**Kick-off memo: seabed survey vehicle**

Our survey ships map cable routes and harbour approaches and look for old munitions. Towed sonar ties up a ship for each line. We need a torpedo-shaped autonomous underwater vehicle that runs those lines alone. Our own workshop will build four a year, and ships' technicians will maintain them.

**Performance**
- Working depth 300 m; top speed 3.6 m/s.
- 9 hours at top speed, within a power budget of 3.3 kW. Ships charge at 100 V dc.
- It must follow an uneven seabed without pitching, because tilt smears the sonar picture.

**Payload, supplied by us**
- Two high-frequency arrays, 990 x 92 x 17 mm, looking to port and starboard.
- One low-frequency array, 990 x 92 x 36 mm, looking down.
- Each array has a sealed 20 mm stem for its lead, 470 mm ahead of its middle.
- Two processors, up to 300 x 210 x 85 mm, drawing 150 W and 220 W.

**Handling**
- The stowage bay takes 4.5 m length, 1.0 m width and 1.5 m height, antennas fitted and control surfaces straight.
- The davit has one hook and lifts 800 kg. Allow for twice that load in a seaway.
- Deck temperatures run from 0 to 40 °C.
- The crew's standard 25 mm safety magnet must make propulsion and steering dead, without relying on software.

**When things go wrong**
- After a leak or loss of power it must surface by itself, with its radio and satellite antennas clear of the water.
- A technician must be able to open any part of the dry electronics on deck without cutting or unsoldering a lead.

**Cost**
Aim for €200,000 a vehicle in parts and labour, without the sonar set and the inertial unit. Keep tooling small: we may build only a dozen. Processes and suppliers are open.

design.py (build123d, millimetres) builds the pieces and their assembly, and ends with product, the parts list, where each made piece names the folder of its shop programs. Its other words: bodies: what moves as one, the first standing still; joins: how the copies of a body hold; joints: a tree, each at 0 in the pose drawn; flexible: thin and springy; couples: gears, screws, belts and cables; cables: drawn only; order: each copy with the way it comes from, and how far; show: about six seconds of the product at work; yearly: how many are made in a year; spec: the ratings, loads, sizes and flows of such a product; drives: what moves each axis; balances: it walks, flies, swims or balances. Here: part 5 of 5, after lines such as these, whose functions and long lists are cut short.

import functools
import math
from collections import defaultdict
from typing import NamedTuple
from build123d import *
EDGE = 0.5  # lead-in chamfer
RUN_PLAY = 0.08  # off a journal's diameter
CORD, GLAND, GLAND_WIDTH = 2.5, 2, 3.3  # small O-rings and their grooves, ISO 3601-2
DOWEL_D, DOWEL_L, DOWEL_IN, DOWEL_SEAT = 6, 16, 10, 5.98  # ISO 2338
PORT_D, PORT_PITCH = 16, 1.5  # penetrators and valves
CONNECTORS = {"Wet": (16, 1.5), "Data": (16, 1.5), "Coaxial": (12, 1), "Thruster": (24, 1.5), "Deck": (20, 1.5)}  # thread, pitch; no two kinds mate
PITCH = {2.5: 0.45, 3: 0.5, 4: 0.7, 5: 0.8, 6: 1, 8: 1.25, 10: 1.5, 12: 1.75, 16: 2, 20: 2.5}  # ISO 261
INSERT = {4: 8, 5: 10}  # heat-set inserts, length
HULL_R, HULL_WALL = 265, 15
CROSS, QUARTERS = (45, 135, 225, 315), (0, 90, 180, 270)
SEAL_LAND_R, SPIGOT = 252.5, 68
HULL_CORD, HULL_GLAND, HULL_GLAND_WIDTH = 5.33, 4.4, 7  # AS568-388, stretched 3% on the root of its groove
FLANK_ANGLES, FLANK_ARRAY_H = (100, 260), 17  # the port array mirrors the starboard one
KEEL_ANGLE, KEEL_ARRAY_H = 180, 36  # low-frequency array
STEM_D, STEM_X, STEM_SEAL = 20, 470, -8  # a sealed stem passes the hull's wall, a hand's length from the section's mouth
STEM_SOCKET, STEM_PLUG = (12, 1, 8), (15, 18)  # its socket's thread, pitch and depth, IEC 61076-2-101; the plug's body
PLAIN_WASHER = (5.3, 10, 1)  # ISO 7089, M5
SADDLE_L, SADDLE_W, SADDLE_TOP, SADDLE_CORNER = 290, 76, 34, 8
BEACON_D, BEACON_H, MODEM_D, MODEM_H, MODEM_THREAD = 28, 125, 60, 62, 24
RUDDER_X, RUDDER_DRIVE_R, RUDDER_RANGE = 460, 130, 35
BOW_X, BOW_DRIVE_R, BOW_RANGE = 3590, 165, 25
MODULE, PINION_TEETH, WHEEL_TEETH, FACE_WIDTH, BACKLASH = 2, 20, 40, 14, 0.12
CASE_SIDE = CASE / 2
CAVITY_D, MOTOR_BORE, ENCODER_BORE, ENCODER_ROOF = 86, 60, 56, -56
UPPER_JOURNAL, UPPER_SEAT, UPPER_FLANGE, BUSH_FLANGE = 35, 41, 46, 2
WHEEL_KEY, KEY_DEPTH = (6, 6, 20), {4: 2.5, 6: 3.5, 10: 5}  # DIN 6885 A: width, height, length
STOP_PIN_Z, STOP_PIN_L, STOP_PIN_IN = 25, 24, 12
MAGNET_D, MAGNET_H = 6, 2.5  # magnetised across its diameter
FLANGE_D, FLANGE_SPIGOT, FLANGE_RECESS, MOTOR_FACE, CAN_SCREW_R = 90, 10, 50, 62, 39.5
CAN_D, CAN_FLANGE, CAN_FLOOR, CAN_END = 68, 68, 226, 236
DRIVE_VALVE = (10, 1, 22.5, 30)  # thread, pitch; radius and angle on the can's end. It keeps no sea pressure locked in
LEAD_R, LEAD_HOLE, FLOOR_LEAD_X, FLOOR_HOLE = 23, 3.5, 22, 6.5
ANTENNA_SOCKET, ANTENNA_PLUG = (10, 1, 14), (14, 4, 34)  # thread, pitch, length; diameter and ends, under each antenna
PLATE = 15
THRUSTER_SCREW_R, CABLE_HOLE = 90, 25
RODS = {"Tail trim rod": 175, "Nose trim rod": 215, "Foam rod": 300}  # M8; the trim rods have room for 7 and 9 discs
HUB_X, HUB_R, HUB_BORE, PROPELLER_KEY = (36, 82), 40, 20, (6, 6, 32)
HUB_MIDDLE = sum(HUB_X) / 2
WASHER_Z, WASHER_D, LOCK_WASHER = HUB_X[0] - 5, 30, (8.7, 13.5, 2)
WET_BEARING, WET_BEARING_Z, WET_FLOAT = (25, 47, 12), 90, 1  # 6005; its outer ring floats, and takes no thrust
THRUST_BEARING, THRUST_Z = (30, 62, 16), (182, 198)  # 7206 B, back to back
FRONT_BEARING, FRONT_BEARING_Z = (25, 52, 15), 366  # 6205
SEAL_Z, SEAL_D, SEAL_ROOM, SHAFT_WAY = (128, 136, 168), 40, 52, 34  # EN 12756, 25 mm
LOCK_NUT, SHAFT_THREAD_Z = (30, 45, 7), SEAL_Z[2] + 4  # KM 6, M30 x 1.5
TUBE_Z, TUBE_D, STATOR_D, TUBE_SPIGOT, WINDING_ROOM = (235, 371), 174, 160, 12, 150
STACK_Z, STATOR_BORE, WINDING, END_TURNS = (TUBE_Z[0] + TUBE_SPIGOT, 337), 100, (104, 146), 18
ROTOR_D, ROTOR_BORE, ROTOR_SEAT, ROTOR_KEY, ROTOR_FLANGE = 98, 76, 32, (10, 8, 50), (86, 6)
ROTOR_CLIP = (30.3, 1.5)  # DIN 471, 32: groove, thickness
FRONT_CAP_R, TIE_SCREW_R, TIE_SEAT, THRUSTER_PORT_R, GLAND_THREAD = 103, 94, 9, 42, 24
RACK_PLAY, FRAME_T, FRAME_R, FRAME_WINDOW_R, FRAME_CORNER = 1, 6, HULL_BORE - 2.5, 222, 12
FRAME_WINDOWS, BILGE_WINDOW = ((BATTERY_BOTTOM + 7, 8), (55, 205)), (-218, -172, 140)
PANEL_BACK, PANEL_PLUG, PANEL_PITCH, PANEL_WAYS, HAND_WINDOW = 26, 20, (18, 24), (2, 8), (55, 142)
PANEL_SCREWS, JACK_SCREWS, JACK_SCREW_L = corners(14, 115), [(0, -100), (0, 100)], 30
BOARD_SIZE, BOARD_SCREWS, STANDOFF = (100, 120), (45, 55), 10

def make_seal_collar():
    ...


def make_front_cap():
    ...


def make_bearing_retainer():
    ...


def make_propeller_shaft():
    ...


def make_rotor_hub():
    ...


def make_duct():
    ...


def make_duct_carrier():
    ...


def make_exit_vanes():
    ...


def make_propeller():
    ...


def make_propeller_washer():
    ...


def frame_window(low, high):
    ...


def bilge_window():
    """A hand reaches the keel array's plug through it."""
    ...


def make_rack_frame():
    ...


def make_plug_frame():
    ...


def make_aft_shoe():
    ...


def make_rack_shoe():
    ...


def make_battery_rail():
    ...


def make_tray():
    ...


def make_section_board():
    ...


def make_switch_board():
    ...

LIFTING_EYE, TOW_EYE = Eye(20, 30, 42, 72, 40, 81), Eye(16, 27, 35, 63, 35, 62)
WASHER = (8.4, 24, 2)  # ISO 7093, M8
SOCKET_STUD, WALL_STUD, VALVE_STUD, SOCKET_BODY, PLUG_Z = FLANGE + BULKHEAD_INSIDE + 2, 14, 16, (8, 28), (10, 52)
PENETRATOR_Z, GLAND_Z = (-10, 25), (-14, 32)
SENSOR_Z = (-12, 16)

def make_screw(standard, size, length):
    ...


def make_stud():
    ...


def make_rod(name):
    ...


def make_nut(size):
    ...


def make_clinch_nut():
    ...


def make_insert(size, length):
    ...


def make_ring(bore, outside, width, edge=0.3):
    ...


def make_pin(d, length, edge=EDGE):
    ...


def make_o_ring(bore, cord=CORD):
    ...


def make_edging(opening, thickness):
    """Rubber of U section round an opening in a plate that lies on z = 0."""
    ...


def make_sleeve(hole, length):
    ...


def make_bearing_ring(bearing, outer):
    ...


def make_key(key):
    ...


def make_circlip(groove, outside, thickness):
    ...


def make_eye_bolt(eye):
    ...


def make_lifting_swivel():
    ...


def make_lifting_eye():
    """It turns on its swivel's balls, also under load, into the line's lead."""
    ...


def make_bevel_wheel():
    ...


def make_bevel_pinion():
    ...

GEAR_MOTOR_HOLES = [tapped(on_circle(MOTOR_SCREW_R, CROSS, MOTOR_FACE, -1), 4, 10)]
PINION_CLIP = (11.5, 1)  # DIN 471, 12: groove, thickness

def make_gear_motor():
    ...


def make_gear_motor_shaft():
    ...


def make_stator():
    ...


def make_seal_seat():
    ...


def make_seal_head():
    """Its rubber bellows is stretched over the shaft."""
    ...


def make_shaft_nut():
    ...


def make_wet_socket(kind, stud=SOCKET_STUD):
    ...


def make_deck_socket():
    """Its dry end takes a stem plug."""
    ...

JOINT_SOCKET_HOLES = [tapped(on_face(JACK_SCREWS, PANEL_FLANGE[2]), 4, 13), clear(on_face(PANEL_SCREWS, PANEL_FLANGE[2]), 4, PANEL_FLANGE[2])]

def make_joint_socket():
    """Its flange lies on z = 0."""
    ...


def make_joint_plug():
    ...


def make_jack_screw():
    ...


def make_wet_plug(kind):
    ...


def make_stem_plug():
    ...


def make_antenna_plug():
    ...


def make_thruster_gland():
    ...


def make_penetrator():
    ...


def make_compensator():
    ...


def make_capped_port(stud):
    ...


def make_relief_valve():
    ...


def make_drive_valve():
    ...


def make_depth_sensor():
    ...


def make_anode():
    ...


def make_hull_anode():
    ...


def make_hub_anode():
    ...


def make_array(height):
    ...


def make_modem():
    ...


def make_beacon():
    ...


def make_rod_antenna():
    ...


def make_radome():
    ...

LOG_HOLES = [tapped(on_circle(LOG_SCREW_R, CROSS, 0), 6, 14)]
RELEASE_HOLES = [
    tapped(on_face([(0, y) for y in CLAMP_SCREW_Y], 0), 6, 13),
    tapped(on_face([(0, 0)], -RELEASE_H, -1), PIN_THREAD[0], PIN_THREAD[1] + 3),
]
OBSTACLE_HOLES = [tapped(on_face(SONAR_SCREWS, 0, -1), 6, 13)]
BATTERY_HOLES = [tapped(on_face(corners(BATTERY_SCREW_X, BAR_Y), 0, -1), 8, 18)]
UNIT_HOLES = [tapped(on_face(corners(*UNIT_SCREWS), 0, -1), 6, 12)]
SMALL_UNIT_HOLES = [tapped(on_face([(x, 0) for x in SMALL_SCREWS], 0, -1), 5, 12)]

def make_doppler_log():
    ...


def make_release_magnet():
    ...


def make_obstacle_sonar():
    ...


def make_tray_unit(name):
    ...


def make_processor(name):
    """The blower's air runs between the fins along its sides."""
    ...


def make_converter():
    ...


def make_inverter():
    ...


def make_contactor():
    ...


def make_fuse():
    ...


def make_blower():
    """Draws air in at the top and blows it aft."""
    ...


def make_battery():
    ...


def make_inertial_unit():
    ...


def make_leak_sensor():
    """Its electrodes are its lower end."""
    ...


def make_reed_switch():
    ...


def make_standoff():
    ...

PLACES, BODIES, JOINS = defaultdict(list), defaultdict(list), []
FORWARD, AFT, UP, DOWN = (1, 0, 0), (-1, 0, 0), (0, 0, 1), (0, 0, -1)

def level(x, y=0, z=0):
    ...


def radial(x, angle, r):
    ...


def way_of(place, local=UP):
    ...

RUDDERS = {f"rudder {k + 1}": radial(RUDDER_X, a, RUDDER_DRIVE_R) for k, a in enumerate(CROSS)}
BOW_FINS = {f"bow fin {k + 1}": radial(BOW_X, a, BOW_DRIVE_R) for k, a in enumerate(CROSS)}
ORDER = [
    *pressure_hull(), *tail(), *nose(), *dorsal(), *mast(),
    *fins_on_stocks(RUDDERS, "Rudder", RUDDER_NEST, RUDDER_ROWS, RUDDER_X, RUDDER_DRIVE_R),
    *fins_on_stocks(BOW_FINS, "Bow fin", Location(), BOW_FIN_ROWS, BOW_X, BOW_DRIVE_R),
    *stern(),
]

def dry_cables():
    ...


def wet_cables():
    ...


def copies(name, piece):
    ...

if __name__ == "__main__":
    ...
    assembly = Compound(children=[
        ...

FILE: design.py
        *copies("Front cap", make_front_cap()),  # Front cap
        *copies("Bearing retainer", make_bearing_retainer()),  # Bearing retainer
        *copies("Propeller shaft", make_propeller_shaft()),  # Propeller shaft
        *copies("Seal collar", make_seal_collar()),  # Seal collar
        *copies("Rotor hub", make_rotor_hub()),  # Rotor hub
        *copies("Duct", make_duct()),  # Duct
        *copies("Duct carrier", make_duct_carrier()),  # Duct carrier
        *copies("Exit vanes", make_exit_vanes()),  # Exit vanes
        *copies("Propeller", make_propeller()),  # Propeller
        *copies("Propeller washer", make_propeller_washer()),  # Propeller washer
        *copies("Rack frame", make_rack_frame()),  # Rack frame
        *copies("Plug frame", make_plug_frame()),  # Plug frame
        *copies("Rack shoe", make_rack_shoe()),  # Rack shoe
        *copies("Aft shoe", make_aft_shoe()),  # Aft shoe
        *copies("Battery rail", make_battery_rail()),  # Battery rail
        *copies("Tray", make_tray()),  # Tray
        *copies("Section board", make_section_board()),  # Section board
        *copies("Switch board", make_switch_board()),  # Switch board
        *copies("Bevel wheel", make_bevel_wheel()),  # Bevel wheel
        *copies("Bevel pinion", make_bevel_pinion()),  # Bevel pinion
        *copies("Gear motor", make_gear_motor()),  # Gear motor
        *copies("Gear motor shaft", make_gear_motor_shaft()),  # Gear motor shaft
        *copies("Wheel key", make_key(WHEEL_KEY)),  # Wheel key
        *copies("Pinion circlip", make_circlip(PINION_CLIP[0], 16, PINION_CLIP[1])),  # Pinion circlip
        *copies("Stop pin", make_pin(DOWEL_D, STOP_PIN_L, 0.6)),  # Stop pin
        *copies("Dowel", make_pin(DOWEL_D, DOWEL_L, 0.6)),  # Dowel
        *copies("Encoder magnet", make_pin(MAGNET_D, MAGNET_H, 0.15)),  # Encoder magnet
        *copies("Shaft seal", make_o_ring(UPPER_JOURNAL - RUN_PLAY)),  # Shaft seal
        *copies("O-ring 16", make_o_ring(STEM_D - 2 * GLAND)),  # O-ring 16
        *copies("O-ring 36", make_o_ring(SEAL_D - 2 * GLAND)),  # O-ring 36
        *copies("O-ring 52", make_o_ring(ENCODER_BORE - 2 * GLAND)),  # O-ring 52
        *copies("O-ring 56", make_o_ring(MOTOR_BORE - 2 * GLAND)),  # O-ring 56
        *copies("O-ring 82", make_o_ring(CAVITY_D - 2 * GLAND)),  # O-ring 82
        *copies("O-ring 156", make_o_ring(STATOR_D - 2 * GLAND)),  # O-ring 156
        *copies("Hull O-ring", make_o_ring(2 * (SEAL_LAND_R - HULL_GLAND), HULL_CORD)),  # Hull O-ring
        *copies("Stator", make_stator()),  # Stator
        *copies("Rotor", make_ring(ROTOR_BORE, ROTOR_D, STACK_Z[1] - STACK_Z[0], EDGE)),  # Rotor
        *copies("Rotor key", make_key(ROTOR_KEY)),  # Rotor key
        *copies("Propeller key", make_key(PROPELLER_KEY)),  # Propeller key
        *copies("Rotor circlip", make_circlip(ROTOR_CLIP[0], 38, ROTOR_CLIP[1])),  # Rotor circlip
        *copies("Shaft nut", make_shaft_nut()),  # Shaft nut
        *copies("Thrust bearing inner", make_bearing_ring(THRUST_BEARING, False)),  # Thrust bearing inner
        *copies("Thrust bearing outer", make_bearing_ring(THRUST_BEARING, True)),  # Thrust bearing outer
        *copies("Front bearing inner", make_bearing_ring(FRONT_BEARING, False)),  # Front bearing inner
        *copies("Front bearing outer", make_bearing_ring(FRONT_BEARING, True)),  # Front bearing outer
        *copies("Wet bearing inner", make_bearing_ring(WET_BEARING, False)),  # Wet bearing inner
        *copies("Wet bearing outer", make_bearing_ring(WET_BEARING, True)),  # Wet bearing outer
        *copies("Seal seat", make_seal_seat()),  # Seal seat
        *copies("Seal head", make_seal_head()),  # Seal head
        *copies("Compensator", make_compensator()),  # Compensator
        *copies("Penetrator", make_penetrator()),  # Penetrator
        *copies("Thruster gland", make_thruster_gland()),  # Thruster gland
        *copies("Charging socket", make_wet_socket("Wet", WALL_STUD)),  # Charging socket
        *copies("Dummy plug", make_wet_plug("Wet")),  # Dummy plug
        *copies("Deck socket", make_deck_socket()),  # Deck socket
        *copies("Key plug", make_wet_plug("Deck")),  # Key plug
        *copies("Joint socket", make_joint_socket()),  # Joint socket
        *copies("Joint plug", make_joint_plug()),  # Joint plug
        *copies("Jack screw", make_jack_screw()),  # Jack screw
        *copies("Oil valve", make_capped_port(VALVE_STUD)),  # Oil valve
        *copies("Wet socket", make_wet_socket("Wet")),  # Wet socket
        *copies("Data socket", make_wet_socket("Data")),  # Data socket
        *copies("Coaxial socket", make_wet_socket("Coaxial")),  # Coaxial socket
        *copies("Thruster socket", make_wet_socket("Thruster")),  # Thruster socket
        *copies("Wet plug", make_wet_plug("Wet")),  # Wet plug
        *copies("Data plug", make_wet_plug("Data")),  # Data plug
        *copies("Coaxial plug", make_wet_plug("Coaxial")),  # Coaxial plug
        *copies("Thruster plug", make_wet_plug("Thruster")),  # Thruster plug
        *copies("Stem plug", make_stem_plug()),  # Stem plug
        *copies("Antenna plug", make_antenna_plug()),  # Antenna plug
        *copies("Vacuum port", make_capped_port(WALL_STUD)),  # Vacuum port
        *copies("Relief valve", make_relief_valve()),  # Relief valve
        *copies("Drive valve", make_drive_valve()),  # Drive valve
        *copies("Depth sensor", make_depth_sensor()),  # Depth sensor
        *copies("Anode", make_anode()),  # Anode
        *copies("Hull anode", make_hull_anode()),  # Hull anode
        *copies("Hub anode", make_hub_anode()),  # Hub anode
        *copies("Flank array", make_array(FLANK_ARRAY_H)),  # Flank array
        *copies("Keel array", make_array(KEEL_ARRAY_H)),  # Keel array
        *copies("Acoustic modem", make_modem()),  # Acoustic modem
        *copies("Beacon", make_beacon()),  # Beacon
        *copies("Lifting eye", make_lifting_eye()),  # Lifting eye
        *copies("Lifting swivel", make_lifting_swivel()),  # Lifting swivel
        *copies("Tow eye", make_eye_bolt(TOW_EYE)),  # Tow eye
        *copies("Rod antenna", make_rod_antenna()),  # Rod antenna
        *copies("Radome", make_radome()),  # Radome
        *copies("Doppler log", make_doppler_log()),  # Doppler log
        *copies("Obstacle sonar", make_obstacle_sonar()),  # Obstacle sonar
        *copies("Release magnet", make_release_magnet()),  # Release magnet
        *copies("Inertial unit", make_inertial_unit()),  # Inertial unit
        *copies("Battery", make_battery()),  # Battery
        *copies("Battery master", make_tray_unit("Battery master")),  # Battery master
        *copies("Inverter", make_inverter()),  # Inverter
        *copies("Converter", make_converter()),  # Converter
        *copies("Mission computer", make_tray_unit("Mission computer")),  # Mission computer
        *copies("Data switch", make_tray_unit("Data switch")),  # Data switch
        *copies("High-band processor", make_processor("High-band processor")),  # High-band processor
        *copies("Low-band processor", make_processor("Low-band processor")),  # Low-band processor
        *copies("Contactor", make_contactor()),  # Contactor
        *copies("Main fuse", make_fuse()),  # Main fuse
        *copies("Converter fuse", make_fuse()),  # Converter fuse
        *copies("Standby fuse", make_fuse()),  # Standby fuse
        *copies("Charge fuse", make_fuse()),  # Charge fuse
        *copies("Blower", make_blower()),  # Blower
        *copies("Lower edging", make_edging(frame_window(*FRAME_WINDOWS[0]), FRAME_T)),  # Lower edging
        *copies("Upper edging", make_edging(frame_window(*FRAME_WINDOWS[1]), FRAME_T)),  # Upper edging
        *copies("Hand edging", make_edging(frame_window(*HAND_WINDOW), FRAME_T)),  # Hand edging
        *copies("Bilge edging", make_edging(bilge_window(), FRAME_T)),  # Bilge edging
        *copies("Plate grommet", make_edging(Circle(CABLE_HOLE / 2), PLATE)),  # Plate grommet
        *copies("Flange sleeve", make_sleeve(LEAD_HOLE, MOTOR_FACE - CASE_SIDE)),  # Flange sleeve
        *copies("Post stud", make_stud()),  # Post stud
        *copies("Tail trim rod", make_rod("Tail trim rod")),  # Tail trim rod
        *copies("Nose trim rod", make_rod("Nose trim rod")),  # Nose trim rod
        *copies("Foam rod", make_rod("Foam rod")),  # Foam rod
        *copies("Lock washer", make_ring(*LOCK_WASHER, 0.1)),  # Lock washer
        *copies("Leak sensor", make_leak_sensor()),  # Leak sensor
        *copies("Reed switch", make_reed_switch()),  # Reed switch
        *copies("Standoff", make_standoff()),  # Standoff
        *copies("Nut M3", make_nut(3)),  # Nut M3
        *copies("Clinch nut", make_clinch_nut()),  # Clinch nut
        *copies("Lock nut M4", make_nut(4)),  # Lock nut M4
        *copies("Lock nut M8", make_nut(8)),  # Lock nut M8
        *copies("Insert M4", make_insert(4, INSERT[4])),  # Insert M4
        *copies("Insert M5", make_insert(5, INSERT[5])),  # Insert M5
        *copies("Washer M5", make_ring(*PLAIN_WASHER, 0.05)),  # Washer M5
        *copies("Large washer", make_ring(*WASHER)),  # Large washer
        *copies("Cap screw M4x12", make_screw("ISO4762", 4, 12)),  # Cap screw M4x12
        *copies("Cap screw M4x16", make_screw("ISO4762", 4, 16)),  # Cap screw M4x16
        *copies("Cap screw M4x45", make_screw("ISO4762", 4, 45)),  # Cap screw M4x45
        *copies("Cap screw M5x12", make_screw("ISO4762", 5, 12)),  # Cap screw M5x12
        *copies("Cap screw M5x16", make_screw("ISO4762", 5, 16)),  # Cap screw M5x16
        *copies("Cap screw M5x25", make_screw("ISO4762", 5, 25)),  # Cap screw M5x25
        *copies("Cap screw M6x12", make_screw("ISO4762", 6, 12)),  # Cap screw M6x12
        *copies("Cap screw M6x16", make_screw("ISO4762", 6, 16)),  # Cap screw M6x16
        *copies("Cap screw M6x20", make_screw("ISO4762", 6, 20)),  # Cap screw M6x20
        *copies("Cap screw M6x80", make_screw("ISO4762", 6, 80)),  # Cap screw M6x80
        *copies("Cap screw M8x20", make_screw("ISO4762", 8, 20)),  # Cap screw M8x20
        *copies("Cap screw M8x25", make_screw("ISO4762", 8, 25)),  # Cap screw M8x25
        *copies("Cap screw M8x30", make_screw("ISO4762", 8, 30)),  # Cap screw M8x30
        *copies("Cap screw M8x35", make_screw("ISO4762", 8, 35)),  # Cap screw M8x35
        *copies("Cap screw M8x40", make_screw("ISO4762", 8, 40)),  # Cap screw M8x40
        *copies("Cap screw M8x60", make_screw("ISO4762", 8, 60)),  # Cap screw M8x60
        *copies("Cap screw M8x100", make_screw("ISO4762", 8, 100)),  # Cap screw M8x100
        *copies("Cap screw M8x150", make_screw("ISO4762", 8, 150)),  # Cap screw M8x150
        *copies("Cap screw M8x160", make_screw("ISO4762", 8, 160)),  # Cap screw M8x160
        *copies("Cap screw M8x200", make_screw("ISO4762", 8, 200)),  # Cap screw M8x200
        *copies("Cap screw M12x40", make_screw("ISO4762", 12, 40)),  # Cap screw M12x40
        *copies("Cap screw M16x40", make_screw("ISO4762", 16, 40)),  # Cap screw M16x40
        *copies("Orange screw M5x25", make_screw("ISO10642", 5, 25)),  # Orange screw M5x25
        *copies("Painted screw M5x12", make_screw("ISO10642", 5, 12)),  # Painted screw M5x12
        *copies("Painted screw M5x14", make_screw("ISO10642", 5, 14)),  # Painted screw M5x14
        *copies("Painted screw M5x20", make_screw("ISO10642", 5, 20)),  # Painted screw M5x20
        *copies("Painted screw M5x25", make_screw("ISO10642", 5, 25)),  # Painted screw M5x25
        *copies("Painted screw M5x35", make_screw("ISO10642", 5, 35)),  # Painted screw M5x35
        *copies("Painted screw M8x25", make_screw("ISO10642", 8, 25)),  # Painted screw M8x25
        *copies("Pan screw M2.5x6", make_screw("ISO7045", 2.5, 6)),  # Pan screw M2.5x6
        *copies("Pan screw M3x6", make_screw("ISO7045", 3, 6)),  # Pan screw M3x6
        *copies("Sunk screw M4x12", make_screw("ISO10642", 4, 12)),  # Sunk screw M4x12
        *copies("Sunk screw M4x16", make_screw("ISO10642", 4, 16)),  # Sunk screw M4x16
        *copies("Sunk screw M4x30", make_screw("ISO10642", 4, 30)),  # Sunk screw M4x30
        *copies("Sunk screw M5x14", make_screw("ISO10642", 5, 14)),  # Sunk screw M5x14
        *copies("Sunk screw M6x20", make_screw("ISO10642", 6, 20)),  # Sunk screw M6x20
        *copies("Sunk screw M6x35", make_screw("ISO10642", 6, 35)),  # Sunk screw M6x35
        *copies("Sunk screw M8x40", make_screw("ISO10642", 8, 40)),  # Sunk screw M8x40
    ])

# ================================================================ product

ALUMINIUM, SHEET, STAINLESS, ACETAL = "aluminium 6061-T6", "aluminium 5052-H32", "stainless steel 316", "acetal (POM)"
YELLOW, ORANGE, YELLOW_PLASTIC = "#e0b028 paint", "#d8820f paint", "#e0b028 plastic"
ANODISED, BRIGHT = "dark grey anodised aluminium", "stainless steel"
GEAR_MOTOR = "brushless gear motor 42 mm, 24 V 80 W, planetary 300:1, 16 N m, 32 N m peak, with RS-485 driver"
TORQUE_MOTOR = "frameless torque motor 160 x 90, bore 76, 100 V 3000 W, 30 N m, 60 N m peak, Hall sensors"
FACE_SEAL = "spring-loaded rubber-bellows face seal EN 12756, 25 mm"
HYBRID = "keyed modular connector, touch-proof, 16 ways: power to 100 A, signal, Ethernet and coaxial inserts"
SWIVEL_EYE = "ball-bearing swivel eye bolt M20, stainless, 2000 kg in every direction, turns under load"
SEA_BEARING = "open full-ceramic ball bearing 6005 for sea water, 25 x 47 x 12"  # it makes no galvanic couple with its seat

CONNECTOR_RATINGS = {
    "Wet": "M16 x 1.5, 4 poles, 600 V 10 A", "Data": "M16 x 1.5, 8 poles, Ethernet with power", "Coaxial": "M12 x 1, coaxial, 50 ohm to 3 GHz",
    "Thruster": "M24 x 1.5, 3 poles of 600 V 100 A and 5 for signals", "Deck": "M20 x 1.5, 10 poles, gigabit Ethernet and a key loop",
}
SCREW_KINDS = {
    "Cap": ("ISO4762", BRIGHT), "Sunk": ("ISO10642", BRIGHT), "Pan": ("ISO7045", BRIGHT),
    "Painted": ("ISO10642", YELLOW), "Orange": ("ISO10642", ORANGE),
}


def made(name, material, finish):
    return {"folder": name.lower().replace(" ", "_"), "material": material, "finish": finish}


def bought(name, material, finish, grams, threads=()):
    return {"bought": name, "material": material, "finish": finish, "grams": grams} | ({"threads": threads} if threads else {})


def standard(name, finish=BRIGHT):
    return {"bought": name, "material": STAINLESS, "finish": finish}


def nitrile(name, **words):
    return {"bought": name, "material": "rubber NBR", "finish": "black rubber", **words}


def screw_entry(name):
    kind, _, size = name.split()
    return standard(f"{SCREW_KINDS[kind][0]} {size}", SCREW_KINDS[kind][1])


def thread(male, d, pitch, z0, z1, x=0):
    return {"male": male, "d": d, "pitch": pitch, "from": [x, 0, z0], "to": [x, 0, z1]}


def stud(length):
    return thread(True, PORT_D, PORT_PITCH, -length, 0)


def socket_threads(kind, length=SOCKET_STUD):
    return [thread(True, *CONNECTORS[kind], -length, 0), thread(True, *CONNECTORS[kind], *SOCKET_BODY)]


def plug_threads(kind):
    return [thread(False, *CONNECTORS[kind], PLUG_Z[0], SOCKET_BODY[1])]


def socket_entry(kind, grams):
    return bought(f"keyed wet-mate bulkhead connector {CONNECTOR_RATINGS[kind]}, with face seal and tail", STAINLESS, BRIGHT, grams, socket_threads(kind))


def plug_entry(kind, grams):
    return bought(f"keyed wet-mate plug with locking sleeve {CONNECTOR_RATINGS[kind]}", ACETAL, "red plastic", grams, plug_threads(kind))


def stem_thread(x=0):
    return thread(False, *STEM_SOCKET[:2], -HULL_WALL, STEM_SOCKET[2] - HULL_WALL, x)


def antenna_thread(male):
    return thread(male, *ANTENNA_SOCKET[:2], -ANTENNA_PLUG[1], -ANTENNA_SOCKET[2])


def females(patterns):
    return [
        {"male": False, "d": h.tap, "pitch": h.pitch, "from": list(p.position), "to": list((p * Pos(0, 0, -h.thread)).position)}
        for h in patterns
        for p in h.places
    ]


DECK_THREADS = [*socket_threads("Deck", WALL_STUD), thread(False, *STEM_SOCKET[:2], -WALL_STUD, STEM_SOCKET[2] - WALL_STUD)]
FINS = {**{name: (frame, RUDDER_RANGE) for name, frame in RUDDERS.items()}, **{name: (frame, BOW_RANGE) for name, frame in BOW_FINS.items()}}


def hinge(name, place, way, swing=0):
    joint = {"name": name, "type": "hinge", "on": "hull", "moves": name, "at": list(place.position), "axis": list(way)}
    return joint | {"range": [-swing, swing]} if swing else joint


def steer(rudders, bow_fins, turns):
    return {"move": {**dict(zip(RUDDERS, rudders)), **dict(zip(BOW_FINS, bow_fins)), "propeller": 360 * turns}, "seconds": 1.5}


product = {
    "name": "X-rudder seabed survey vehicle",
    "yearly": 4,
    "pieces": {
        "Aft hull": made("Aft hull", ALUMINIUM, YELLOW),
        "Middle hull": made("Middle hull", ALUMINIUM, YELLOW),
        "Forward hull": made("Forward hull", ALUMINIUM, YELLOW),
        "Joint ring": made("Joint ring", ALUMINIUM, ANODISED),
        "Aft bulkhead": made("Aft bulkhead", ALUMINIUM, ANODISED),
        "Fore bulkhead": made("Fore bulkhead", ALUMINIUM, ANODISED),
        "Starboard nose fairing": made("Starboard nose fairing", "ABS", YELLOW),
        "Port nose fairing": made("Port nose fairing", "ABS", YELLOW),
        "Starboard tail fairing": made("Starboard tail fairing", "ABS", YELLOW),
        "Port tail fairing": made("Port tail fairing", "ABS", YELLOW),
        "Tail hatch": made("Tail hatch", "PA12", YELLOW),
        "Nose hatch": made("Nose hatch", "PA12", YELLOW),
        "Crown strap": made("Crown strap", "PA12", "white plastic"),
        "Keel strap": made("Keel strap", "PA12", "white plastic"),
        "Nose strap": made("Nose strap", "PA12", "white plastic"),
        "Fairing bush": made("Fairing bush", STAINLESS, YELLOW),
        "Dorsal tail": made("Dorsal tail", "PA12", YELLOW),
        "Dorsal well": made("Dorsal well", "PA12", YELLOW),
        "Dorsal nose": made("Dorsal nose", "PA12", YELLOW),
        "Service hatch": made("Service hatch", "PA12", YELLOW),
        "Lifting saddle": made("Lifting saddle", ALUMINIUM, ANODISED),
        "Array rail": made("Array rail", ALUMINIUM, YELLOW),
        "Rudder": made("Rudder", "PA12", YELLOW),
        "Bow fin": made("Bow fin", "PA12", YELLOW),
        "Mast foot": made("Mast foot", "PA12", ORANGE),
        "Mast head": made("Mast head", "PA12", ORANGE),
        "Mast spar": made("Mast spar", ALUMINIUM, ANODISED),
        "Mast step": made("Mast step", ALUMINIUM, ANODISED),
        "Gear case": made("Gear case", ALUMINIUM, ANODISED),
        "Lower bush": made("Lower bush", ACETAL, "white plastic"),
        "Upper bush": made("Upper bush", ACETAL, "white plastic"),
        "Pinion bush": made("Pinion bush", "phosphor bronze", "bronze"),
        "Fin shaft": made("Fin shaft", STAINLESS, BRIGHT),
        "Bearing cap": made("Bearing cap", ALUMINIUM, ANODISED),
        "Motor flange": made("Motor flange", ALUMINIUM, ANODISED),
        "Motor can": made("Motor can", ALUMINIUM, ANODISED),
        "Encoder cap": made("Encoder cap", ALUMINIUM, ANODISED),
        "Fin stock": made("Fin stock", STAINLESS, BRIGHT),
        "Lead guide": made("Lead guide", "PA12", "white plastic"),
        "Encoder board": made("Encoder board", "FR4", "green"),
        "Tail plate": made("Tail plate", ALUMINIUM, ANODISED),
        "Bow plate": made("Bow plate", ALUMINIUM, ANODISED),
        "Tail post": made("Tail post", ALUMINIUM, ANODISED),
        "Bow post": made("Bow post", ALUMINIUM, ANODISED),
        "Tow rod": made("Tow rod", ALUMINIUM, ANODISED),
        "Sonar block": made("Sonar block", ALUMINIUM, ANODISED),
        "Drop weight": made("Drop weight", "mild steel S235", YELLOW),
        "Magnet clamp": made("Magnet clamp", ALUMINIUM, ANODISED),
        "Deck pin": made("Deck pin", STAINLESS, BRIGHT),
        "Trim weight": made("Trim weight", STAINLESS, BRIGHT),
        "Buoyancy block": made("Buoyancy block", "foam", "white foam"),
        "Tail block": made("Tail block", "foam", "white foam"),
        "Bow block": made("Bow block", "foam", "white foam"),
        "Log bracket": made("Log bracket", STAINLESS, BRIGHT),
        "Stern cone": made("Stern cone", ALUMINIUM, YELLOW),
        "Motor tube": made("Motor tube", ALUMINIUM, ANODISED),
        "Front cap": made("Front cap", ALUMINIUM, ANODISED),
        "Bearing retainer": made("Bearing retainer", ALUMINIUM, "aluminium"),
        "Propeller shaft": made("Propeller shaft", STAINLESS, BRIGHT),
        "Seal collar": made("Seal collar", STAINLESS, BRIGHT),
        "Rotor hub": made("Rotor hub", ALUMINIUM, "aluminium"),
        "Duct": made("Duct", ACETAL, YELLOW_PLASTIC),
        "Duct carrier": made("Duct carrier", ALUMINIUM, ANODISED),
        "Exit vanes": made("Exit vanes", "PA12", "#9a9c98 paint"),
        "Propeller": made("Propeller", "aluminium A356", "#9a9c98 paint"),
        "Propeller washer": made("Propeller washer", STAINLESS, BRIGHT),
        "Rack frame": made("Rack frame", SHEET, "aluminium"),
        "Plug frame": made("Plug frame", SHEET, "aluminium"),
        "Rack shoe": made("Rack shoe", ACETAL, "white plastic"),
        "Aft shoe": made("Aft shoe", ACETAL, "white plastic"),
        "Battery rail": made("Battery rail", ALUMINIUM, "aluminium"),
        "Tray": made("Tray", SHEET, "aluminium"),
        "Section board": made("Section board", "FR4", "green"),
        "Switch board": made("Switch board", "FR4", "green"),
        "Bevel wheel": bought("straight bevel gear, module 2, 40 teeth, bore 22, case-hardened", "case-hardening steel 16MnCr5", "blackened steel", 365),
        "Bevel pinion": bought("straight bevel pinion, module 2, 20 teeth, bore 12, hub ground to 20, case-hardened", "case-hardening steel 16MnCr5", "blackened steel", 120),
        "Gear motor": bought(GEAR_MOTOR, "steel", "black paint", 1050, females(GEAR_MOTOR_HOLES)),
        "Gear motor shaft": bought(GEAR_MOTOR, "steel", "steel", 60),
        "Wheel key": bought("parallel key DIN6885 A 6 x 6 x 20, steel C45", "steel C45", "bright steel", 5.3),
        "Pinion circlip": bought("shaft circlip DIN 471 12 x 1, groove 11.5 x 1.1", "spring steel", "blackened steel", 0.6) | {"flexible": True},
        "Stop pin": bought("hardened dowel pin 6 m6 x 24, steel, ISO 8734", "hardened steel, 60 HRC", "ground steel", 5.3),
        "Dowel": standard("ISO2338 6x16"),
        "Encoder magnet": {"bought": "MAGNET 6x2.5"},
        "Shaft seal": nitrile("ORING 35x2.5"),
        "O-ring 16": nitrile("ORING 16x2.5"),
        "O-ring 36": nitrile("ORING 36x2.5"),
        "O-ring 52": nitrile("ORING 52x2.5"),
        "O-ring 56": nitrile("ORING 56x2.5"),
        "O-ring 82": nitrile("ORING 82x2.5"),
        "O-ring 156": nitrile("ORING 156x2.5"),
        "Hull O-ring": nitrile("ORING 481.4x5.33"),
        "Stator": bought(TORQUE_MOTOR, "laminated silicon steel", "copper", 8200),
        "Rotor": bought(TORQUE_MOTOR, "steel ring with neodymium magnets", "nickel", 2050),
        "Rotor key": bought("parallel key DIN6885 A 10 x 8 x 50, steel C45", "steel C45", "bright steel", 30),
        "Propeller key": bought("parallel key DIN6885 A 6 x 6 x 32, stainless A4", STAINLESS, BRIGHT, 8.7),
        "Rotor circlip": bought("shaft circlip DIN 471 32 x 1.5, groove 30.3 x 1.6", "spring steel", "blackened steel", 3.5) | {"flexible": True},
        "Shaft nut": bought("bearing lock nut KM 6, M30 x 1.5, self-locking", "steel", "steel", 43, [thread(False, LOCK_NUT[0], 1.5, 0, LOCK_NUT[2])]),
        "Thrust bearing inner": bought("angular contact ball bearing 7206 B, 30 x 62 x 16", "bearing steel 100Cr6", "steel", 65),
        "Thrust bearing outer": bought("angular contact ball bearing 7206 B, 30 x 62 x 16", "bearing steel 100Cr6", "steel", 135),
        "Front bearing inner": {"bought": "BEARING 6205"},
        "Front bearing outer": {"bought": "BEARING 6205"},
        "Wet bearing inner": bought(SEA_BEARING, "zirconia ceramic", "white", 22),
        "Wet bearing outer": bought(SEA_BEARING, "zirconia ceramic", "white", 38),
        "Seal seat": bought(FACE_SEAL, "silicon carbide", "dark grey", 18),
        "Seal head": bought(FACE_SEAL, "rubber NBR", "black rubber", 70),
        "Compensator": bought("oil compensator 0.15 l, sprung diaphragm, 0.3 bar, M16 x 1.5", "acetal (POM)", "black plastic", 420, [stud(14)]),
        "Penetrator": bought("moulded cable penetrator M16 x 1.5, 60 bar, with face seal", STAINLESS, "black rubber", 55, [stud(-PENETRATOR_Z[0])]),
        "Thruster gland": bought("compression cable gland M24 x 1.5 for 16 mm cable, 60 bar, with face seal", STAINLESS, BRIGHT, 130, [thread(True, GLAND_THREAD, PORT_PITCH, GLAND_Z[0], 0)]),
        "Charging socket": bought("keyed wet-mate bulkhead connector M16 x 1.5, short, 600 V 40 A, two pilot contacts, with face seal and tail", STAINLESS, BRIGHT, 60, socket_threads("Wet", WALL_STUD)),
        "Dummy plug": bought("dummy plug with locking sleeve for a wet-mate connector", ACETAL, "red plastic", 30, plug_threads("Wet")),
        "Deck socket": bought(f"keyed wet-mate bulkhead connector {CONNECTOR_RATINGS['Deck']}, with face seal and M12 socket", STAINLESS, BRIGHT, 95, DECK_THREADS),
        "Key plug": bought("shorting plug with locking sleeve for a wet-mate connector M20 x 1.5", ACETAL, "red plastic", 40, plug_threads("Deck")),
        "Joint socket": bought(f"panel socket of a {HYBRID}", "PBT-GF30 V0", "grey plastic", 340, females(JOINT_SOCKET_HOLES[:1])),
        "Joint plug": bought(f"cable plug of a {HYBRID}", "PBT-GF30 V0", "grey plastic", 360),
        "Jack screw": bought("knurled jack screw M4 x 30 for a connector, stainless A4", STAINLESS, BRIGHT, 15, [thread(True, 4, PITCH[4], -JACK_SCREW_L, 0)]),
        "Oil valve": bought("oil filling valve with cap, M16 x 1.5, with face seal", STAINLESS, BRIGHT, 70, [stud(VALVE_STUD)]),
        "Wet socket": socket_entry("Wet", 95),
        "Data socket": socket_entry("Data", 95),
        "Coaxial socket": socket_entry("Coaxial", 60),
        "Thruster socket": socket_entry("Thruster", 220),
        "Wet plug": plug_entry("Wet", 30),
        "Data plug": plug_entry("Data", 30),
        "Coaxial plug": plug_entry("Coaxial", 20),
        "Thruster plug": plug_entry("Thruster", 60),
        "Stem plug": bought("screened circular plug M12 x 1, keyed, on its lead", "nickel-plated brass", "nickel", 18, [thread(True, *STEM_SOCKET[:2], 1 - STEM_SOCKET[2], 0)]),
        "Antenna plug": bought("wet-mate coaxial plug M10 x 1, 50 ohm, 60 bar, on its lead", STAINLESS, BRIGHT, 20, [antenna_thread(False)]),
        "Vacuum port": bought("vacuum test port with cap, M16 x 1.5, with face seal", STAINLESS, BRIGHT, 70, [stud(WALL_STUD)]),
        "Relief valve": bought("pressure relief valve 0.7 bar, M16 x 1.5, with face seal", STAINLESS, BRIGHT, 100, [stud(VALVE_STUD)]),
        "Drive valve": bought("pressure relief valve 0.7 bar, M10 x 1, with face seal", STAINLESS, BRIGHT, 18, [thread(True, *DRIVE_VALVE[:2], CAN_FLOOR - CAN_END, 0)]),
        "Depth sensor": bought("pressure transmitter 40 bar, 24 V 0.3 W, CAN with end resistor, M16 x 1.5, with face seal", STAINLESS, BRIGHT, 220, [stud(SOCKET_STUD)]),
        "Anode": bought("zinc disc anode 60 x 22", "zinc", "zinc", 395),
        "Hull anode": bought("zinc button anode 32 x 16", "zinc", "zinc", 75),
        "Hub anode": bought("zinc ring anode 70 x 36 x 10 for a propeller hub", "zinc", "zinc", 195),
        "Flank array": bought("high-frequency synthetic-aperture sonar array, potted, with socket", "piezoceramic in polyurethane", "#23261f plastic", 5200, [stem_thread(STEM_X)]),
        "Keel array": bought("low-frequency synthetic-aperture sonar array, potted, with socket", "piezoceramic in polyurethane", "#23261f plastic", 12500, [stem_thread(STEM_X)]),
        "Acoustic modem": bought("acoustic modem with transducer, 24 V 20 W", "polyurethane on titanium", "black plastic", 650, [thread(True, MODEM_THREAD, PORT_PITCH, 12, SADDLE_TOP), stem_thread()]),
        "Beacon": bought("strobe, satellite position beacon and 37.5 kHz pinger with its own cell", "acetal (POM)", "dark grey plastic", 160, [thread(True, 12, PITCH[12], -15, 0)]),
        "Lifting eye": bought(SWIVEL_EYE, STAINLESS, "blackened steel", 330),
        "Lifting swivel": bought(SWIVEL_EYE, STAINLESS, "blackened steel", 175, [thread(True, 20, PITCH[20], -LIFTING_EYE.shank, 0)]),
        "Tow eye": bought("eye bolt DIN580 M16, 700 kg, stainless A4", STAINLESS, BRIGHT, 280, [thread(True, 16, PITCH[16], -TOW_EYE.shank, 0)]),
        "Rod antenna": bought("potted 2.4 GHz rod antenna with flange and coaxial socket, 60 bar", "polyurethane", "#b9c0c4 plastic", 190, [antenna_thread(True)]),
        "Radome": bought("potted satellite positioning antenna with coaxial socket, 60 bar", "polyurethane", "white plastic", 160, [antenna_thread(True)]),
        "Doppler log": bought("Doppler velocity log 600 kHz, 24 V 5 W", "titanium and polyurethane", "black plastic", 2400, females(LOG_HOLES)),
        "Obstacle sonar": bought("forward-looking multibeam sonar, 24 V 15 W", "anodised aluminium", "black plastic", 800, females(OBSTACLE_HOLES)),
        "Release magnet": bought("potted holding magnet 80 mm, 24 V 6 W, 1200 N", "steel", "nickel", 1500, females(RELEASE_HOLES)),
        "Inertial unit": bought("fibre-optic inertial navigation unit, 24 V 12 W", "aluminium", "blue paint", 1300),
        "Battery": bought("lithium-ion battery module 100 V 60 Ah, with protection circuit, fuse, thermistors, CAN and enable input", "aluminium case", "dark blue paint", 37200, females(BATTERY_HOLES)),
        "Battery master": bought("pack management unit with 100 A shunt, voltage input, insulation monitor, key input and CAN", "aluminium case", "dark blue paint", 900, females(UNIT_HOLES)),
        "Inverter": bought("servo inverter 100 V 35 A, 70 A peak, with precharge, cooled through its base", "aluminium case", "aluminium", 1400),
        "Converter": bought("isolated converter 100 V to 24 V 1500 W, six protected outputs, 20 W standby output, cooled through its base", "aluminium case", "aluminium", 1600),
        "Mission computer": bought("fanless computer with radio and satellite receiver, 24 V 45 W", "aluminium case", "black paint", 2900, females(UNIT_HOLES)),
        "Data switch": bought("Ethernet switch, 8 powered ports, 24 V 10 W", "aluminium case", "grey paint", 1200, females(UNIT_HOLES)),
        "High-band processor": bought("high-frequency sonar transceiver and processor, 24 V 150 W", "finned aluminium case", "grey paint", 7500, females(UNIT_HOLES)),
        "Low-band processor": bought("low-frequency sonar transceiver and processor, 24 V 220 W", "finned aluminium case", "grey paint", 7500, females(UNIT_HOLES)),
        "Contactor": bought("sealed dc contactor 200 V 150 A, coil 24 V 2 W", "PBT-GF30 V0", "black plastic", 400, females(SMALL_UNIT_HOLES)),
        "Main fuse": bought("time-lag fuse 50 A 150 V dc in its holder", "PBT-GF30 V0", "black plastic", 160, females(SMALL_UNIT_HOLES)),
        "Converter fuse": bought("fuse 20 A 150 V dc in its holder", "PBT-GF30 V0", "black plastic", 160, females(SMALL_UNIT_HOLES)),
        "Standby fuse": bought("fuse 2 A 150 V dc in its holder", "PBT-GF30 V0", "black plastic", 160, females(SMALL_UNIT_HOLES)),
        "Charge fuse": bought("fuse 32 A 150 V dc in its holder", "PBT-GF30 V0", "black plastic", 160, females(SMALL_UNIT_HOLES)),
        "Blower": bought("radial blower fan 120 x 120 x 32, 24 V 12 W, 65 m3/h", "PBT-GF30 V0", "black plastic", 290),
        "Lower edging": nitrile("rubber edging of U section for 6 mm plate, cut to length", grams=31),
        "Upper edging": nitrile("rubber edging of U section for 6 mm plate, cut to length", grams=27),
        "Hand edging": nitrile("rubber edging of U section for 6 mm plate, cut to length", grams=26),
        "Bilge edging": nitrile("rubber edging of U section for 6 mm plate, cut to length", grams=10),
        "Plate grommet": nitrile("split rubber grommet for a 25 mm hole, 15 mm panel", grams=3),
        "Flange sleeve": nitrile("rubber sleeve grommet 2 x 3.7 x 8", grams=0.1),
        "Post stud": standard("ROD M16x50"),
        **{name: standard(f"ROD M8x{length}") for name, length in RODS.items()},
        "Lock washer": bought("pair of wedge lock washers M8, DIN 25201, stainless A4", STAINLESS, BRIGHT, 1.2),
        "Leak sensor": bought("leak probe with two electrodes and a screw eye", "PPSU", "red plastic", 5),
        "Reed switch": bought("magnetic reed switch M10 x 1, changeover, 100 V 0.5 A", "PA6", "black plastic", 7, [thread(True, 10, 1, SENSOR_Z[0], 0)]),
        "Standoff": bought("hexagon standoff M3 x 10, male-female, brass", "brass", "brass", 2, [thread(True, 3, 0.5, -6, 0), thread(False, 3, 0.5, STANDOFF, STANDOFF - 7)]),
        "Nut M3": standard("ISO4032 M3"),
        "Clinch nut": standard("CLINCH M6"),
        "Lock nut M4": standard("ISO10511 M4"),
        "Lock nut M8": standard("ISO7040 M8"),
        "Insert M4": standard("INSERT M4x8"),
        "Insert M5": standard("INSERT M5x10"),
        "Washer M5": standard("ISO7089 M5"),
        "Large washer": bought("large washer ISO 7093 M8, stainless A4", STAINLESS, BRIGHT, 6.3),
        **{name: screw_entry(name) for name in PLACES if " screw M" in name},
    },
    "bodies": {"hull": [], **BODIES},
    "joins": JOINS,
    "joints": [
        hinge("propeller", level(HUB_MIDDLE), FORWARD),
        *[hinge(name, frame, way_of(frame), swing) for name, (frame, swing) in FINS.items()],
        *[hinge(f"{name} motor", frame * Pos(MOTOR_FACE, 0, 0), FORWARD) for name, (frame, _) in FINS.items()],
    ],
    "couples": [
        {"follows": f"{name} motor", "drive": name, "ratio": WHEEL_TEETH / PINION_TEETH, "between": [f"Bevel pinion-{k}", f"Bevel wheel-{k}"]}
        for k, name in enumerate(FINS, 1)
    ],
    "drives": [
        {"joint": "propeller", "by": ["Stator-1", "Rotor-1"], "rated": 30, "peak": 60, "speed": 5400},
        *[
            {"joint": name, "by": [f"Gear motor-{k}", f"Gear motor shaft-{k}"], "rated": 30, "peak": 60, "speed": 30}
            for k, name in enumerate(FINS, 1)
        ],
    ],
    # Battery bus: five modules in parallel, 100 V, 30 kWh, 33 A at top speed, insulated from the hull; 12 mm links to port,
    #   the battery master's shunt, 50 A time-lag fuse, main contactor. A lead holds both poles; its minus core passes by
    #   fuses and contactors
    # Battery master: a 5 mm chain to starboard feeds it, brings it each module's cell voltages, temperatures and trips, and
    #   carries the enable line. It reports these, the charge left and earth faults on the CAN trunk. Only the key plug or the
    #   deck lead, in the deck socket, enables the modules; a minute after it is drawn, all their terminals are dead.
    # Drive bus: 100 V through the drive contactor to the inverter, 35 A (70 A for seconds); one cable takes the three phases
    #   and the Hall sensors through the aft bulkhead's 100 A connector to the thruster.
    # 24 V, 62 A from the converter, behind a 20 A fuse; 30 A running, 49 A peak. Each output has its own lead and cut-out:
    #   computer (2 A), sonar processors (7 A and 9 A), and one of 20 A for each section board, on a 23 A plug:
    #   aft 4 A (14 A peak), middle 2.6 A, forward 4.5 A (14.6 A peak).
    # Section boards, all alike, so that some plugs stay free: each fin drive has a plug with 24 V (1 A, 3.5 A peak, 5 A fuse),
    #   switched by the RUN line, and an RS-485 line of its own that bears 60 V, so that a flooded drive or a cut lead loses
    #   that fin alone; its driver sits in the gear motor and reads the encoder board by a 2 mm lead. The middle board feeds the
    #   data switch (2.6 A) from its unswitched 5 A plug. The forward one feeds, through 1 A fuses, the depth sensor, which ends
    #   the CAN bus, and the blower (0.5 A), which carries the sonar processors' heat to the hull. Each reads its section's two
    #   leak probes. The trunk carries CAN, RUN, the leak line and the probes' standby supply, and never leaves the dry hull.
    # Ethernet with power, to starboard: inertial unit, Doppler log, obstacle sonar, modem; without power: deck socket,
    #   computer and sonar processors, which feed the arrays through their stem plugs. The antennas go to the computer by 50 ohm coaxial
    #   leads and connectors.
    # Standby: the converter's 24 V 20 W output (2 A fuse) is always on. It feeds the switch board, and through that the probes,
    #   both contactor coils (0.1 A each) and the release magnet (0.25 A).
    # Stop and deck mode: the safety magnet in its socket throws the changeover reed switch. Without software, that opens the
    #   drive contactor, takes RUN from the fins and keeps the release magnet on. Computer, inertial unit and sonar processors
    #   stay on, and are reached through the deck socket. The deck pin is drawn at the water and put back at recovery.
    # Emergency: a wet probe (latched), an open reed lead, the computer's order, or 20 s without its heartbeat stops the drives
    #   and drops the weight; so does loss of power. The main contactor stays shut, so that computer, radio and modem report
    #   where the vehicle comes up.
    # Charging: the socket under the service hatch is dead until the charger's 24 V, on its pilot contacts, shuts the charge
    #   contactor (0.1 A); 30 A through a 32 A fuse. A dummy plug seals it.
    "cables": dry_cables() + wet_cables(),
    "order": ORDER,
    "balances": True,  # it swims; on deck it lies in a cradle
    "show": [
        steer((30, 30, -30, -30), (-20, -20, 20, 20), 3),
        steer((-30, -30, 30, 30), (20, 20, -20, -20), 6),
        steer((35, -35, -35, 35), (-25, 25, 25, -25), 9),
        steer((0, 0, 0, 0), (0, 0, 0, 0), 12),
    ],
    # The mass is a rough figure; the displacement gives about 700 kg. The loads are a rudder's lift at top speed and the drives' peaks.
    "spec": {
        "size": [4000, None, None], "grams": 670000, "volts": 100, "watts": 3300, "run_hours": 9, "ip": 68,
        "loads": [
            {"on": "Rudder-1", "newtons": 900, "way": list(way_of(RUDDERS["rudder 1"], (0, 1, 0))), "at": list(radial(445, CROSS[0], 390).position)},
            {"joint": "rudder 1", "newton_metres": 60},
            {"joint": "propeller", "newton_metres": 60},
        ],
    },
}
